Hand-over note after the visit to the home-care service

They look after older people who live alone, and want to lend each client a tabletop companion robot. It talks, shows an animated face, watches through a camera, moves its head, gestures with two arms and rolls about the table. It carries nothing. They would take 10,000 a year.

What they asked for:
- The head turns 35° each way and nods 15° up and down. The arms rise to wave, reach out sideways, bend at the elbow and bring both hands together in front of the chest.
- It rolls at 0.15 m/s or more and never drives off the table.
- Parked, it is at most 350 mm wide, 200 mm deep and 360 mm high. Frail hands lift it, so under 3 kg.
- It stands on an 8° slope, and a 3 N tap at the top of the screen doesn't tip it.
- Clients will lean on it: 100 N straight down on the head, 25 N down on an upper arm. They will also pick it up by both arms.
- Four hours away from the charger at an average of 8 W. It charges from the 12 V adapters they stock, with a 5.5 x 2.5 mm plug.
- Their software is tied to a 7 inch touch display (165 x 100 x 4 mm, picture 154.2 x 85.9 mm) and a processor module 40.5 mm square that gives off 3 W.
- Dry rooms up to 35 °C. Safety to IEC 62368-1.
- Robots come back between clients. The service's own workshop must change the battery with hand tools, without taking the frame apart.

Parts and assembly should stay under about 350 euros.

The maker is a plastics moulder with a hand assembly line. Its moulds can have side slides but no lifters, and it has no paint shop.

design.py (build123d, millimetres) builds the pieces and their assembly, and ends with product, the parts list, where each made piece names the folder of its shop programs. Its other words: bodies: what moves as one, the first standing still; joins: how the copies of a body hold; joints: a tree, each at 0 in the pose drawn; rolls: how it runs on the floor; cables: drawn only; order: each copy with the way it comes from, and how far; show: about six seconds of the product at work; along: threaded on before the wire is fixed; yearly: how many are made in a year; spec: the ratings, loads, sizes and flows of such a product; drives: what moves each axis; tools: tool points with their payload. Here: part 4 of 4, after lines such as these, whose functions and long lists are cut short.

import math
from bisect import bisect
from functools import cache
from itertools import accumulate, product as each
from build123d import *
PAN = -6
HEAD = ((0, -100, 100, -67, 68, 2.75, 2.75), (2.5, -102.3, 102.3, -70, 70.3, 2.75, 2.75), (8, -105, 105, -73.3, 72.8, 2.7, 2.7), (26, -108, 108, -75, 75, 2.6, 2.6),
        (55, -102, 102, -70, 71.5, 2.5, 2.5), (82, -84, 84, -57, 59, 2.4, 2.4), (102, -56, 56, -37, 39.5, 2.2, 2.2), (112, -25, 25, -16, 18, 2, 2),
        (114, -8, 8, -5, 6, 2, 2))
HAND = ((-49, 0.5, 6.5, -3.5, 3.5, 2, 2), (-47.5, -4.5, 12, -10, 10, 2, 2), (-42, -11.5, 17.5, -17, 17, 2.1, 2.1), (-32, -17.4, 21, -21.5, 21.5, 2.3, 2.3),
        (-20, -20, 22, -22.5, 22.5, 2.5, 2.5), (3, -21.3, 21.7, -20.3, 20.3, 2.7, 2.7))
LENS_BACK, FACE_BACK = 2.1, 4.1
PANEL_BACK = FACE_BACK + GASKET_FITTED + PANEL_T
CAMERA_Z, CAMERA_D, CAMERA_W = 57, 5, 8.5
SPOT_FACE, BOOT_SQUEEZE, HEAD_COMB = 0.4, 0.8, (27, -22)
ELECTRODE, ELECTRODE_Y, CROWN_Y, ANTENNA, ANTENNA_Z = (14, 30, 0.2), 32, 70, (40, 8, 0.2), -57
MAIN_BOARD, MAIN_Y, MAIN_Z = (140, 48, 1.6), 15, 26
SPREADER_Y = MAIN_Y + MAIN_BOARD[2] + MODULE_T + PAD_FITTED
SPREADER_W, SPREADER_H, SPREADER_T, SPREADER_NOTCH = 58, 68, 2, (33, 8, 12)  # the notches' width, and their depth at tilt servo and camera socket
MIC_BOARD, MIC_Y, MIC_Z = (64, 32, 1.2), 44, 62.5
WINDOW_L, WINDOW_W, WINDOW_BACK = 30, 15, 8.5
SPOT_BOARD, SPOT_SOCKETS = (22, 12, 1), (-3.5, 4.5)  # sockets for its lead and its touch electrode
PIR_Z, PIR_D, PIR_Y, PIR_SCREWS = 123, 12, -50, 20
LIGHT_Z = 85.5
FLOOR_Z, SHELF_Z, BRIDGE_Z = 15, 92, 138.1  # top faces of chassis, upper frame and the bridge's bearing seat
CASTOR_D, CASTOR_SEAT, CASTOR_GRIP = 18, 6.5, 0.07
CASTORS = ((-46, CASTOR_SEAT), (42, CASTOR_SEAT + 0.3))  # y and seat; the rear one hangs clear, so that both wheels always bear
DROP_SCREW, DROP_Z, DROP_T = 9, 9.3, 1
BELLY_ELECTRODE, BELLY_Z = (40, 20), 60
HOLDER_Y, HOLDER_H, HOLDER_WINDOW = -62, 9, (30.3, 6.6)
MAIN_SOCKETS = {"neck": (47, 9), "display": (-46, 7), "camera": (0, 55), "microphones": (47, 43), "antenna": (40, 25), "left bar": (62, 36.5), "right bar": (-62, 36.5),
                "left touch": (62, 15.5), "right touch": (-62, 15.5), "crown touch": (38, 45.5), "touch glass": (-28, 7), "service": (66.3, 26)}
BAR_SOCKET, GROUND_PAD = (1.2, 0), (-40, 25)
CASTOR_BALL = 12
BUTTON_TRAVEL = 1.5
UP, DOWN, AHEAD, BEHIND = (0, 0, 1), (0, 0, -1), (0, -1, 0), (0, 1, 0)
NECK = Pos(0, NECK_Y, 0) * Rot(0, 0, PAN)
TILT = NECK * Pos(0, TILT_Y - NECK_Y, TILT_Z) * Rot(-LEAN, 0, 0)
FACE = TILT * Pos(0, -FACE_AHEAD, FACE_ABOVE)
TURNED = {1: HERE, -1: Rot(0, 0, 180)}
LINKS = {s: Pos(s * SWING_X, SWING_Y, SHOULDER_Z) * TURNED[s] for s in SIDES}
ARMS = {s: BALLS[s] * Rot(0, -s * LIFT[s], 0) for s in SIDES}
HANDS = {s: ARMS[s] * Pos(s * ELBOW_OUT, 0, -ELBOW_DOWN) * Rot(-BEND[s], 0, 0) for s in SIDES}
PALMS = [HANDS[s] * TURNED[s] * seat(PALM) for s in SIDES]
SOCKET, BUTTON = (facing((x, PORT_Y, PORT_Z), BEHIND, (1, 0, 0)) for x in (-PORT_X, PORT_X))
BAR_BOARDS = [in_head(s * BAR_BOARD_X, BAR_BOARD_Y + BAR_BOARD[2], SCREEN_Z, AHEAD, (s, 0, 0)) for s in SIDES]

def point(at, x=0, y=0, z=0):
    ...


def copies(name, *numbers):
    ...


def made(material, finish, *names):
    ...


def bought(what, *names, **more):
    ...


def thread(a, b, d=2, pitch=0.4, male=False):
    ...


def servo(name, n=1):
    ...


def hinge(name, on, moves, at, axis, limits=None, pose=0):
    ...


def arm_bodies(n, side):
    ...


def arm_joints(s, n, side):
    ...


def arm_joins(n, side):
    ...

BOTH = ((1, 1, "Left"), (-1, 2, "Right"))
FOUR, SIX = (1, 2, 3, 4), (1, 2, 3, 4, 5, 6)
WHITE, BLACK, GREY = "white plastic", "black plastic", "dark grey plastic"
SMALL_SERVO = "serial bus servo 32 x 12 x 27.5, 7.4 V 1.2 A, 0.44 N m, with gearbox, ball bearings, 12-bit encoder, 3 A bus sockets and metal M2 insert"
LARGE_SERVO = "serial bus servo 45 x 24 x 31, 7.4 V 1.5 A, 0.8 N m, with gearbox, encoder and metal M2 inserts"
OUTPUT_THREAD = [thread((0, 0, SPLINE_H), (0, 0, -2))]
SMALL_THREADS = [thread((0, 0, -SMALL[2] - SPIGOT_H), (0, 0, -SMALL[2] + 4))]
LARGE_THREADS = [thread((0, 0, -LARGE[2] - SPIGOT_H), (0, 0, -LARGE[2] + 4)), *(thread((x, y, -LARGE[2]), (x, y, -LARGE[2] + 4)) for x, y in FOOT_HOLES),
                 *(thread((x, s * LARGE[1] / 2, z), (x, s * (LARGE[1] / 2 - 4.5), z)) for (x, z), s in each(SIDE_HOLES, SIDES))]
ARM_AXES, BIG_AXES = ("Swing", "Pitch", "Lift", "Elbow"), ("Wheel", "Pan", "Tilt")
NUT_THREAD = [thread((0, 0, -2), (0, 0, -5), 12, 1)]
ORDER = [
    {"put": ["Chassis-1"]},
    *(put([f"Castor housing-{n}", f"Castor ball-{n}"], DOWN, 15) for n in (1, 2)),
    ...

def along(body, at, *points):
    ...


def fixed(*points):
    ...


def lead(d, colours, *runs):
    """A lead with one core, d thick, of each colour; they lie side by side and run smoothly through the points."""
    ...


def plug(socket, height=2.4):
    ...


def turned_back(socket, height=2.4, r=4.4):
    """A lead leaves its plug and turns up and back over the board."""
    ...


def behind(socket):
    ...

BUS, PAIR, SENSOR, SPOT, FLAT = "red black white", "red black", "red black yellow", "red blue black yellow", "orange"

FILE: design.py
def side_leads(s, n, side):
    word, link, arm, hand = side.lower(), LINKS[s], ARMS[s], HANDS[s]

    def flip(*points):
        return [(s * x, y, z) for x, y, z in points]

    to_link = [*fixed(*flip((32, -13, 90), (31, -6, 94.5), (31, 2, 94.5), (31, 10, 99), (28, 8, 114), (16, -10, 123))), *along(f"{word} link", link, (-34.5, 5 * s, 0), (-30, 0.7 * s, 0), (-24, -0.5, 0), (-18, -8, -1))]
    over_board = fixed(*flip((49, -6.5, 81), (42, -8.5, 82), (35, -12, 85)))
    # Three quarters of a turn round the fork's shaft, wound so that it opens as the arm goes forward and up.
    through_fork = [*along(f"{word} link", link, (-9, -11.7, 1), (4, -12.3, 2 * s), (11.5, -11.6, -s), (15.3, -6.8, -6 * s), (15.6, 0, -8.3 * s), (15.6, 7.3, -4.3 * s)),
                    *along(f"{word} fork", link, (15.6, 7.8, 3 * s), (15.6, 5, 7 * s), (15.9, 1, 7.7 * s), (16.7, -1.8, 5.3 * s), (18.5, -1.8, 1.6 * s), (22.5, -0.6, 0), (28, 0, 0), (34.5, 0, 0)),
                    *along(f"{word} arm", arm, *flip((-14.5, 1.5, 10), (-9.5, 2.5, 15)))]
    over_elbow = [*along(f"{word} arm", arm, *flip((15, 8, -17), (10, 11, -25), (3.5, 8.5, -31))), *along(f"{word} hand", hand, *flip((-5.5, -3, 16.5), (-6, -8, 9.5), (-6, -11, 2), (-6, -11.5, -5)))]
    spot = [along(f"{word} hand", PALMS[n - 1], (0, y, 2.5), (0, y, WINDOW_BACK - SPOT_BOARD[2])) for y in SPOT_SOCKETS]
    return [
        lead(1.1, BUS, plug(f"{word} shoulder", 3), fixed(*flip((60, -4.5, 73), (67.5, -12.5, 79), (64.5, -17.5, 86.8), (56, -17.5, 87.6)))),
        lead(1.1, BUS, fixed(*flip((47, -17.5, 87.5), (40, -17, 86.3))), to_link,
             along(f"{word} link", link, (-11, -10.5, -7), (-9.5, -3, -11.5), (-9.5, 5.5, -11.5), (-9.5, 9.5, -7), (-9.5, 9.5, -4.5))),
        lead(1, BUS, plug(f"{word} arm", 3), fixed(*flip((54, -12.3, 74.3), (56.3, -9.5, 77.3), (54, -7, 80.3))), over_board, to_link, through_fork,
             along(f"{word} arm", arm, *flip((-4.5, 4.2, 16), (-2.5, 7.6, 13.3), (-5, 9.3, 9.7), (-12, 8.6, 5), (-14, 8, -2), (-10.5, 6.1, -8.5), (-4.5, 6.1, -9.5)))),
        lead(1, BUS, along(f"{word} arm", arm, *flip((4.5, 6.1, -9.5), (10, 6.3, -10))), over_elbow, along(f"{word} hand", hand, *flip((-6.1, -8, -9.3), (-6.1, -4.5, -9.5)))),
        lead(0.6, SPOT, plug(f"{word} hand", 1.5), fixed(*flip((57, -16, 75), (56, -7.5, 78.5))), over_board, to_link, through_fork,
             along(f"{word} arm", arm, *flip((2, 7, 14), (12.5, 7.3, 12.5), (16.8, 7.5, 3))), over_elbow, along(f"{word} hand", hand, *flip((-6, -8.3, -13), (-3.5, -5.5, -21))), spot[0]),
        lead(0.6, "grey black", spot[1][::-1], along(f"{word} hand", hand * TURNED[s], (7, -3, -28), (13, -6.5, -25.5), (18.6, -9, -23))),
        lead(1, BUS, plug(f"{word} wheel"), fixed(*flip((54, 12, 67), (46, 15, 60), (28, 17, 54), (12, 17, 47), (9, 17, 38), (15, 18, 32.5), (22.5, 18, 32.5)))),
        lead(0.7, SENSOR, plug(f"{word} front drop", 1.5), fixed(*flip((59, -31, 67), (61, -32, 45), (59, -32, 20), (59, -32, DROP_Z + DROP_T)))),
        lead(0.7, SENSOR, plug(f"{word} rear drop", 1.5), fixed(*flip((56, 26, 66), (56, 33, 45), (54.5, 32.5, 22), (54.5, 31.3, 14), (54.5, 30.6, DROP_Z + DROP_T)))),
        lead(0.7, "blue black", behind(f"{word} bar"), along("head", FACE, *flip((68, 29, 32), (82, 28, 14), (89, 19, 4))),
             along("head", BAR_BOARDS[n - 1], (*BAR_SOCKET, -4), (*BAR_SOCKET, 0))),
        lead(0.7, "grey black", behind(f"{word} touch"), along("head", FACE, *flip((70, 32, 12), (84, 40, 7), (96, 37, 2), (104.9, ELECTRODE_Y, 0))))]


# Rails. The protected pack gives 7.4 V through a 7.5 A fuse. The 12 V socket feeds a 2 A charger through a 3 A fuse, so the pack charges while the robot runs.
# 3.3 V standby, 20 mA: the motion controller alone. The button wakes it, and it switches the other rails on and off.
# 7.4 V servo rail, behind a transistor that closes softly, and opens while the button is held or the controller is in reset. Twelve stalled servos would draw 15.6 A, so the
# controller sets their own current limits to 6 A in all. Eight branches, each with its own fuse: for each side swing and pitch, and lift and elbow (2.4 A stalled,
# 2.5 A fuse, 3 A plugs, AWG 24 and 26); each wheel, pan and tilt (1.5 A stalled, 1.5 A slow fuse, 2 A plug, AWG 26). Every servo holds its own driver and encoder.
# 5 V, 2 A from the step-down converter: up the neck lead to the main board, which feeds display, touch glass, camera, microphones, light bars, loudspeaker and the
# touch sensors of cheeks and crown; the spot boards of hands and chest, each with a transistor for its lamps and an input for its touch sensor.
# 3.3 V, 0.1 A from the 5 V rail: presence sensor and six drop sensors, each on its own input.
# The system is loaded through a USB-C socket at the main board's edge, behind the left cheek; a TVS array guards its data lines.
LEADS = [
    *side_leads(*BOTH[0]), *side_leads(*BOTH[1]),
    lead(1.8, SENSOR, plug("battery", 5), fixed((27, -59, 69), (36, -61, 64), (41, -55, 55.5), (40, -47, 48), (34, -43, 45))),
    lead(1.4, PAIR, plug("charge"), fixed((-20.2, 44.3, 72.3), (-20.8, 46, 68.3), (-22.5, 44.3, 63.3), (-27, 36, 55), (-39, 33.5, 47.5), (-42.5, 40, 35), (-42, 46, 31.2), (-42, 50, 31))),
    lead(0.7, "grey black", plug("button", 1.5), fixed((22, 43.5, 66), (27, 35, 55), (40, 33.5, 47.5), (44, 38.5, 36), (43, 43, 31.5), (42, 50, 31))),
    lead(0.9, PAIR, plug("speaker"), fixed((-3, 43, 66), (-4, 37, 56), (-2, 29, 59), (0, 34, 64.3), (0, 44, 64), (0, 47.5, 64.3), (0, 51.5, 65.9), (0, 59, 65.9))),
    lead(0.6, SPOT, plug("chest light", 1.5), fixed((-4, -53.5, 79), (-3.5, -54.5, 83), (SPOT_SOCKETS[0], -58, LIGHT_Z), (SPOT_SOCKETS[0], HOLDER_Y, LIGHT_Z))),
    lead(0.6, "grey black", fixed((SPOT_SOCKETS[1], HOLDER_Y, LIGHT_Z), (SPOT_SOCKETS[1], -58, LIGHT_Z), (2, -55.5, 80), (0, -58, 70), (-16, -64, 62), (-14, -71, 52), (-2, -75, 54), (0, -80.5, BELLY_Z))),
    lead(0.7, SENSOR, turned_back("presence", 1.5, 3.6), fixed((-11, -40, 81.5), (-9, -29, 84), (-7, -26, 91), (-6, -27, 101), (-3, -33, 115), (-1, -42, 122), (0, PIR_Y + 1.2, PIR_Z))),
    lead(0.7, SENSOR, plug("front drop", 1.5), fixed((-37, -56, 72), (-48.5, -56, 63), (-51.5, -55, 45), (-51.5, -55, 28), (-46, -58.5, 19.5), (-39, -60.5, 13.5), (-33, -61.5, 10),
                                                    (-15, -62.5, 10.4), (-7, -62.5, 11), (-3, -62.5, DROP_Z + DROP_T))),
    lead(0.7, SENSOR, plug("rear drop", 1.5), fixed((-11, 43, 67), (-8, 42, 45), (-3, 43, 28), (0, 51, 22), (0, 56.5, 16), (0, 57, DROP_Z + DROP_T))),
    lead(1, BUS, turned_back("pan"), fixed((10, 30, 81.5), (7, 19, 83.5), (5.5, 15, 88), (5.5, 15, 94))),
    lead(1, BUS, turned_back("tilt"), fixed((-19, -40, 81), (-16, -29, 84), (-15, -26, 91), (-17, -21, 94.5), (-18, -15, 94.5), (-19, -7, 98), (-22, -4, 112), (-18, -3, 123.5)),
         along("neck", NECK, (-10.5, 0, 128), (-8, 0, 135), (-7.6, 0, 143), (-4, 8, 158), (-6, 16, 172)), along("head", FACE, (-17, 64, -32), (-23, 55, -21), (-18.5, 49.5, -17.5), (-12, 49.5, -17.5))),
    lead(1, "red black yellow green white grey", turned_back("neck"),
         fixed((7, -41, 80.8), (3, -29.5, 84), (3, -26, 91), (10, -24.5, 95), (17, -20.5, 95), (18, -15, 95), (19, -7, 98), (22, -4, 112), (18, -3, 123.5)),
         along("neck", NECK, (10.5, 0, 128), (8, -1, 135), (7, -3, 143), (2, -10, 156), (2, -20, 167)),
         along("head", FACE, (11, 22, -42), (21, 19, -35), (HEAD_COMB[0], 17.5, HEAD_COMB[1]), (30, 20, -14), (40, 29, -8), (46, 29.5, 5)), behind("neck")[::-1]),
    lead(0.7, "grey black", behind("crown touch"), along("head", FACE, (39, 32, 50), (36, 55, 52), (18, 67, 54), (4, CROWN_Y, 57.5), (0, CROWN_Y, 63.3))),
    lead(0.3, FLAT, along("head", FACE, (-46, PANEL_BACK, -22), (-46, 14, -20), (-46, 18, -12), (-46, 17.2, 0), (-46, MAIN_Y + MAIN_BOARD[2], 7))),
    lead(0.3, FLAT, along("head", FACE, (0, 7.6, CAMERA_Z + CAMERA_W / 2), (0, 8.6, 64.3), (0, 13, 66.5), (0, 17.2, 64), (0, 17.6, 59.5), (0, MAIN_Y + MAIN_BOARD[2], MAIN_SOCKETS["camera"][1]))),  # over the chassis' edge
    lead(0.7, "red black yellow green white grey", behind("microphones"), along("head", FACE, (44, 29, 47), (34, 36, 52), (14, 42, 52), (2, MIC_Y, 54), (0, MIC_Y, 58), (0, MIC_Y, MIC_Z))),
    lead(1.1, "black", behind("antenna"), along("head", FACE, (44, 28, 19), (58, 27, -6), (60, 21, -35), (52, 15, -53), (45, 10.5, -60), (35, 7, -61.5), (27, 6, -60), (19, FACE_BACK + 0.2, ANTENNA_Z))),
    lead(0.2, FLAT, along("head", FACE, (-46, 2.5, -49), (-46, 3.2, -51), (-46, 7, -52.5), (-46, 13, -51), (-36, 17, -34), (-29, 17.5, -10), (-28, 17.4, 1), (-28, MAIN_Y + MAIN_BOARD[2], 7))),
    # The spreader's ground lead ends in a ring lug under a screw, where the anodising is masked
    lead(0.9, "green", along("head", FACE, (GROUND_PAD[0], MAIN_Y + MAIN_BOARD[2], GROUND_PAD[1]), (-40, 22, 29), (-38, 25, 48), (-32, 24.5, 54), (-27, SPREADER_Y + SPREADER_T, 55)))]

product = {
    "name": "Dasom-K care robot",
    "yearly": 10000,
    "pieces": {
        **made("PC-ABS V0", WHITE, "Front cover", "Rear cover", "Chest deck", "Bottom plate", "Neck collar", "Head cover", "Left cheek", "Right cheek", "Lower link shell", "Upper link shell", "Shoulder cap",
               "Light holder", *(f"{side} {name}" for side, name in each(("Left", "Right"), ("inner arm cover", "outer arm cover", "front forearm", "rear forearm")))),
        **made("ABS", GREY, "Wheel hub", "Speaker box"),
        **made("PC-ABS V0", GREY, "Chassis", "Upper frame", "Bridge", "Head chassis"),
        **made("PC-ABS V0", BLACK, "Head frame"),
        **made("PA6-GF30", WHITE, "Shoulder fork", "Elbow link", "Neck yoke", "Horn"),
        **made("acetal (POM)", WHITE, "Idler", "Pitch collar"),
        **made("PC", "black clear plastic", "Face lens"),
        **made("PC", "#2a6cf0 plastic", "Light guide", "Hand window"),
        **made("silicone", "#1291ab plastic", "Left ear", "Right ear"),
        **made("rubber", "black rubber", "Tyre", "Microphone boot"),
        **made("foam", "black foam", "Display gasket", "Battery pad"),
        **made("aluminium 5052-H32", "black anodised aluminium", "Heat spreader"),
        **made("galvanised steel DX51D", "zinc steel", "Battery strap", "Drive plate"),
        **made("FR4", "green", "Main board", "Power board", "Microphone board", "Bar board", "Spot board"),
        **bought(SMALL_SERVO, *(f"{axis} servo" for axis in ARM_AXES), finish=BLACK, material="PA6-GF30", grams=19.6, threads=SMALL_THREADS),
        **bought(SMALL_SERVO, *(f"{axis} servo output" for axis in ARM_AXES), finish="steel", material="steel", grams=1, threads=OUTPUT_THREAD),
        **bought(LARGE_SERVO, *(f"{axis} servo" for axis in BIG_AXES), finish=BLACK, material="PA6-GF30", grams=59, threads=LARGE_THREADS),
        **bought(LARGE_SERVO, *(f"{axis} servo output" for axis in BIG_AXES), finish="steel", material="steel", grams=1, threads=OUTPUT_THREAD),
        # All M2 screws come with a locking patch on the thread
        **bought("ISO7045 M2x5", *(f"{name} screw" for name in ("Wheel", "Drive plate", "Tilt servo", "Fork", "Horn", "Yoke"))),
        **bought("ISO7045 M2x6", "Wheel servo screw", "Pan servo screw", "Idler screw"),
        **bought("TAPPING 2x5", "Drop sensor screw", "Bar board screw"),
        **bought("TAPPING 2x6", *(f"{name} screw" for name in ("Swing servo", "Lift servo", "Presence sensor", "Main board", "Heat spreader", "Microphone board", "Forearm"))),
        **bought("TAPPING 2.6x8", *(f"{name} screw" for name in ("Strap", "Frame", "Power board", "Bridge", "Rear cover", "Speaker", "Collar", "Head chassis"))),
        # The castor's body is knurled where it is pressed in
        **bought("press-in ball castor, 12 mm ball", "Castor housing", finish="zinc steel", material="steel", grams=11),
        **bought("press-in ball castor, 12 mm ball", "Castor ball", finish="steel", material="steel", grams=7),
        **bought("thin-section ball bearing 6806, 30 x 42 x 7", "Bearing outer ring", "Bearing inner ring", finish="steel", material="bearing steel 100Cr6", grams=11),
        **bought("thin-section ball bearing 6806, 30 x 42 x 7", "Bearing balls", finish="steel", material="bearing steel 100Cr6", grams=3),
        **bought("flanged plain bush 8 x 10 x 5.5, flange 15, plastic", "Swing bush", finish=WHITE, material="acetal (POM)", grams=0.4),
        **bought("flanged plain bush 12 x 14 x 7, flange 20, plastic", "Pitch bush", finish=WHITE, material="acetal (POM)", grams=0.6),
        **bought("flanged plain bush 8 x 10 x 4, flange 15, plastic", "Wheel bush", finish=WHITE, material="acetal (POM)", grams=0.3),
        **bought("lithium-ion battery pack 2S2P 18650, 7.4 V 6000 mAh, with protection and thermistor", "Battery", finish="blue plastic", material="PVC", grams=200),
        **bought("7 inch display module 1024 x 600, 3.3 V, with 5 V backlight, 1.5 W", "Display", finish="#c9c4ee plastic", material="glass", grams=128),
        **bought("7 inch capacitive touch sensor 163 x 99 x 0.7, with a thick-cover controller on its tail for up to 3 mm of plastic, 3.3 V", "Touch glass", finish="clear", material="glass", grams=28),
        **bought("camera module 5 megapixel, 8.5 x 8.5, 3.3 V", "Camera", finish=GREY, material="PC", grams=1),
        **bought("processor module 40.5 x 40.5 with Wi-Fi and Bluetooth, 3.8 V 3 W", "Processor module", finish="steel", material="FR4", grams=11),
        **bought("self-adhesive thermal pad 36.5 x 36.5 x 1.5, 3 W/mK", "Thermal pad", finish="grey rubber", material="rubber", grams=5),
        **bought("self-adhesive Wi-Fi antenna 40 x 8 with lead", "Antenna", finish=BLACK, material="PET", grams=0.15),
        **bought("self-adhesive copper foil touch electrode 30 x 14 with lead", "Touch electrode", "Crown electrode", finish="copper", material="copper", grams=0.4),
        **bought("self-adhesive copper foil touch electrode 40 x 20 with lead", "Belly electrode", finish="copper", material="copper", grams=0.7),
        **bought("self-adhesive copper foil touch electrode 14 x 12 with lead", "Hand electrode", finish="copper", material="copper", grams=0.2),
        **bought("passive infrared sensor module with 12 mm lens, 3.3 V", "Presence sensor", finish="#b9b9b6 plastic", material="HDPE", grams=2),
        **bought("reflective infrared sensor module, 3.3 V", "Drop sensor", finish=BLACK, material="FR4", grams=0.8),
        **bought("loudspeaker 40 mm, 8 ohm 2 W", "Loudspeaker", finish="blackened steel", material="steel", grams=45),
        **bought("DC panel socket 5.5 x 2.5, 12 V 3 A", "Charge socket", finish=BLACK, material="PA6", grams=3, threads=[thread((0, 0, 0), (0, 0, -14), 12, 1, True)]),
        **bought("DC panel socket 5.5 x 2.5, 12 V 3 A", "Socket nut", finish="nickel", material="brass", grams=1.5, threads=NUT_THREAD),
        **bought("panel push button 12 mm, momentary, 24 V 2 A", "Button body", finish="nickel", material="brass", grams=6, threads=[thread((0, 0, 0), (0, 0, -12), 12, 1, True)]),
        **bought("panel push button 12 mm, momentary, 24 V 2 A", "Button", finish="nickel", material="brass", grams=1),
        **bought("panel push button 12 mm, momentary, 24 V 2 A", "Button nut", finish="nickel", material="brass", grams=1.5, threads=NUT_THREAD),
    },
    "bodies": {
        "body": ["Chassis-1"],
        "neck": ["Neck yoke-1", "Neck collar-1", "Yoke screw-1", "Collar screw-1", "Collar screw-2", "Pan servo output-1", "Bearing inner ring-1", "Tilt servo output-1", "Horn-5", "Horn screw-5", "Horn-6"],
        "head": [*(f"{name}-1" for name in ("Head frame", "Face lens", "Touch glass", "Display gasket", "Display", "Camera", "Head chassis", "Tilt servo", "Main board", "Processor module", "Thermal pad",
                                            "Heat spreader", "Antenna", "Left cheek", "Right cheek", "Head cover", "Microphone board", "Microphone boot", "Crown electrode", "Left ear", "Right ear")),
                 *copies("Microphone board screw", 1, 2, 3),
                 *(copy for name in ("Light guide", "Bar board", "Touch electrode") for copy in copies(name, 1, 2)), "Idler-5", "Idler screw-5",
                 *(copy for name in ("Bar board", "Head chassis", "Tilt servo", "Main board", "Heat spreader") for copy in copies(f"{name} screw", *FOUR))],
        **arm_bodies(1, "Left"), **arm_bodies(2, "Right"),
        "front castor": ["Castor ball-1"], "rear castor": ["Castor ball-2"], "button": ["Button-1"],
    },
    "joins": [
        *arm_joins(1, "Left"), *arm_joins(2, "Right"),
        ["Bearing outer ring-1", "Bridge-1", "press"], ["Bearing inner ring-1", "Neck yoke-1", "press"],
        ["Light holder-1", "Upper frame-1", "snap"], ["Chest deck-1", "Bridge-1", "snap"], ["Rear cover-1", "Upper frame-1", "snap"], ["Front cover-1", "Rear cover-1", "snap"],
        ["Bottom plate-1", "Chassis-1", "snap"], ["Head cover-1", "Head frame-1", "snap"],
        ["Face lens-1", "Head frame-1", "glue"], ["Display gasket-1", "Head frame-1", "glue"], ["Antenna-1", "Head frame-1", "glue"], ["Thermal pad-1", "Processor module-1", "glue"],
        ["Microphone boot-1", "Microphone board-1", "glue"], ["Crown electrode-1", "Head cover-1", "glue"], ["Belly electrode-1", "Front cover-1", "glue"],
        ["Touch glass-1", "Face lens-1", "glue"], ["Processor module-1", "Main board-1", "solder"],
    ],
    "joints": [
        hinge("pan", "body", "neck", NECK * Pos(0, 0, BRIDGE_Z), UP, (-40, 40), PAN), hinge("tilt", "neck", "head", TILT, (1, 0, 0), (-20, 20)),
        *arm_joints(*BOTH[0]), *arm_joints(*BOTH[1]),
        *(hinge(name, "body", name, Pos(0, y, z - CASTOR_SEAT + CASTOR_BALL / 2), (1, 0, 0)) for name, (y, z) in zip(("front castor", "rear castor"), CASTORS)),
        {"name": "button", "type": "slide", "on": "body", "moves": "button", "at": point(BUTTON), "axis": AHEAD, "range": [0, BUTTON_TRAVEL]},
    ],
    "drives": [
        *({"joint": axis.lower(), "by": servo(axis), "rated": 0.22, "peak": 0.8, "speed": 200} for axis in ("Pan", "Tilt")),
        *({"joint": f"{side} {axis}".lower(), "by": servo(axis, n), "rated": 0.15, "peak": 0.44, "speed": 200} for (_, n, side), axis in each(BOTH, ARM_AXES)),
        *({"joint": f"{side.lower()} wheel", "by": servo("Wheel", n), "rated": 0.22, "peak": 0.8, "speed": 408} for _, n, side in BOTH),
    ],
    "tools": [{"on": f"{side} front forearm-1", "at": point(HANDS[s], 3.5 * s, 0, HAND[0][0]), "payload_kg": 0} for s, _, side in BOTH],
    "rolls": {"along": AHEAD, "wheels": [["left wheel", "Tyre-1"], ["right wheel", "Tyre-2"], ["front castor", "Castor ball-1"]]},
    "cables": [core for cores in LEADS for core in cores],
    "order": ORDER,
    "show": [
        {"light": True, "seconds": 0.3},
        {"move": {"roll": 90, "pan": 30, "tilt": -10}, "seconds": 1.1},
        {"move": {"right swing": 25, "right pitch": 150, "right lift": 20, "right elbow": 45, "pan": -20}, "seconds": 1.2},
        {"move": {"right lift": 55, "right elbow": 0}, "seconds": 0.6},
        {"move": {"right swing": 50, "right pitch": 70, "right lift": 15, "right elbow": 40, "left swing": 50, "left pitch": 70, "left lift": 15, "left elbow": 40, "pan": 6, "tilt": 12}, "seconds": 1.2},
        {"move": {**{f"{side} {axis}": value for side, (axis, value) in each(("left", "right"), (("swing", 0), ("pitch", 0), ("lift", 80), ("elbow", 0)))}, "tilt": -15}, "seconds": 1},
        {"move": {"left lift": 0, "right lift": 0, "pan": 0, "tilt": 0}, "seconds": 0.8},
    ],
    "spec": {"size": [307, 166, 318], "grams": 2500, "volts": 7.4, "watts": 8, "run_hours": 4,
             "loads": [{"on": "Head cover-1", "newtons": 100, "way": DOWN, "at": point(FACE, 0, MIC_Y, HEAD[3][4] - 1.5)}, {"on": "Left outer arm cover-1", "newtons": 25, "way": DOWN}]},
}
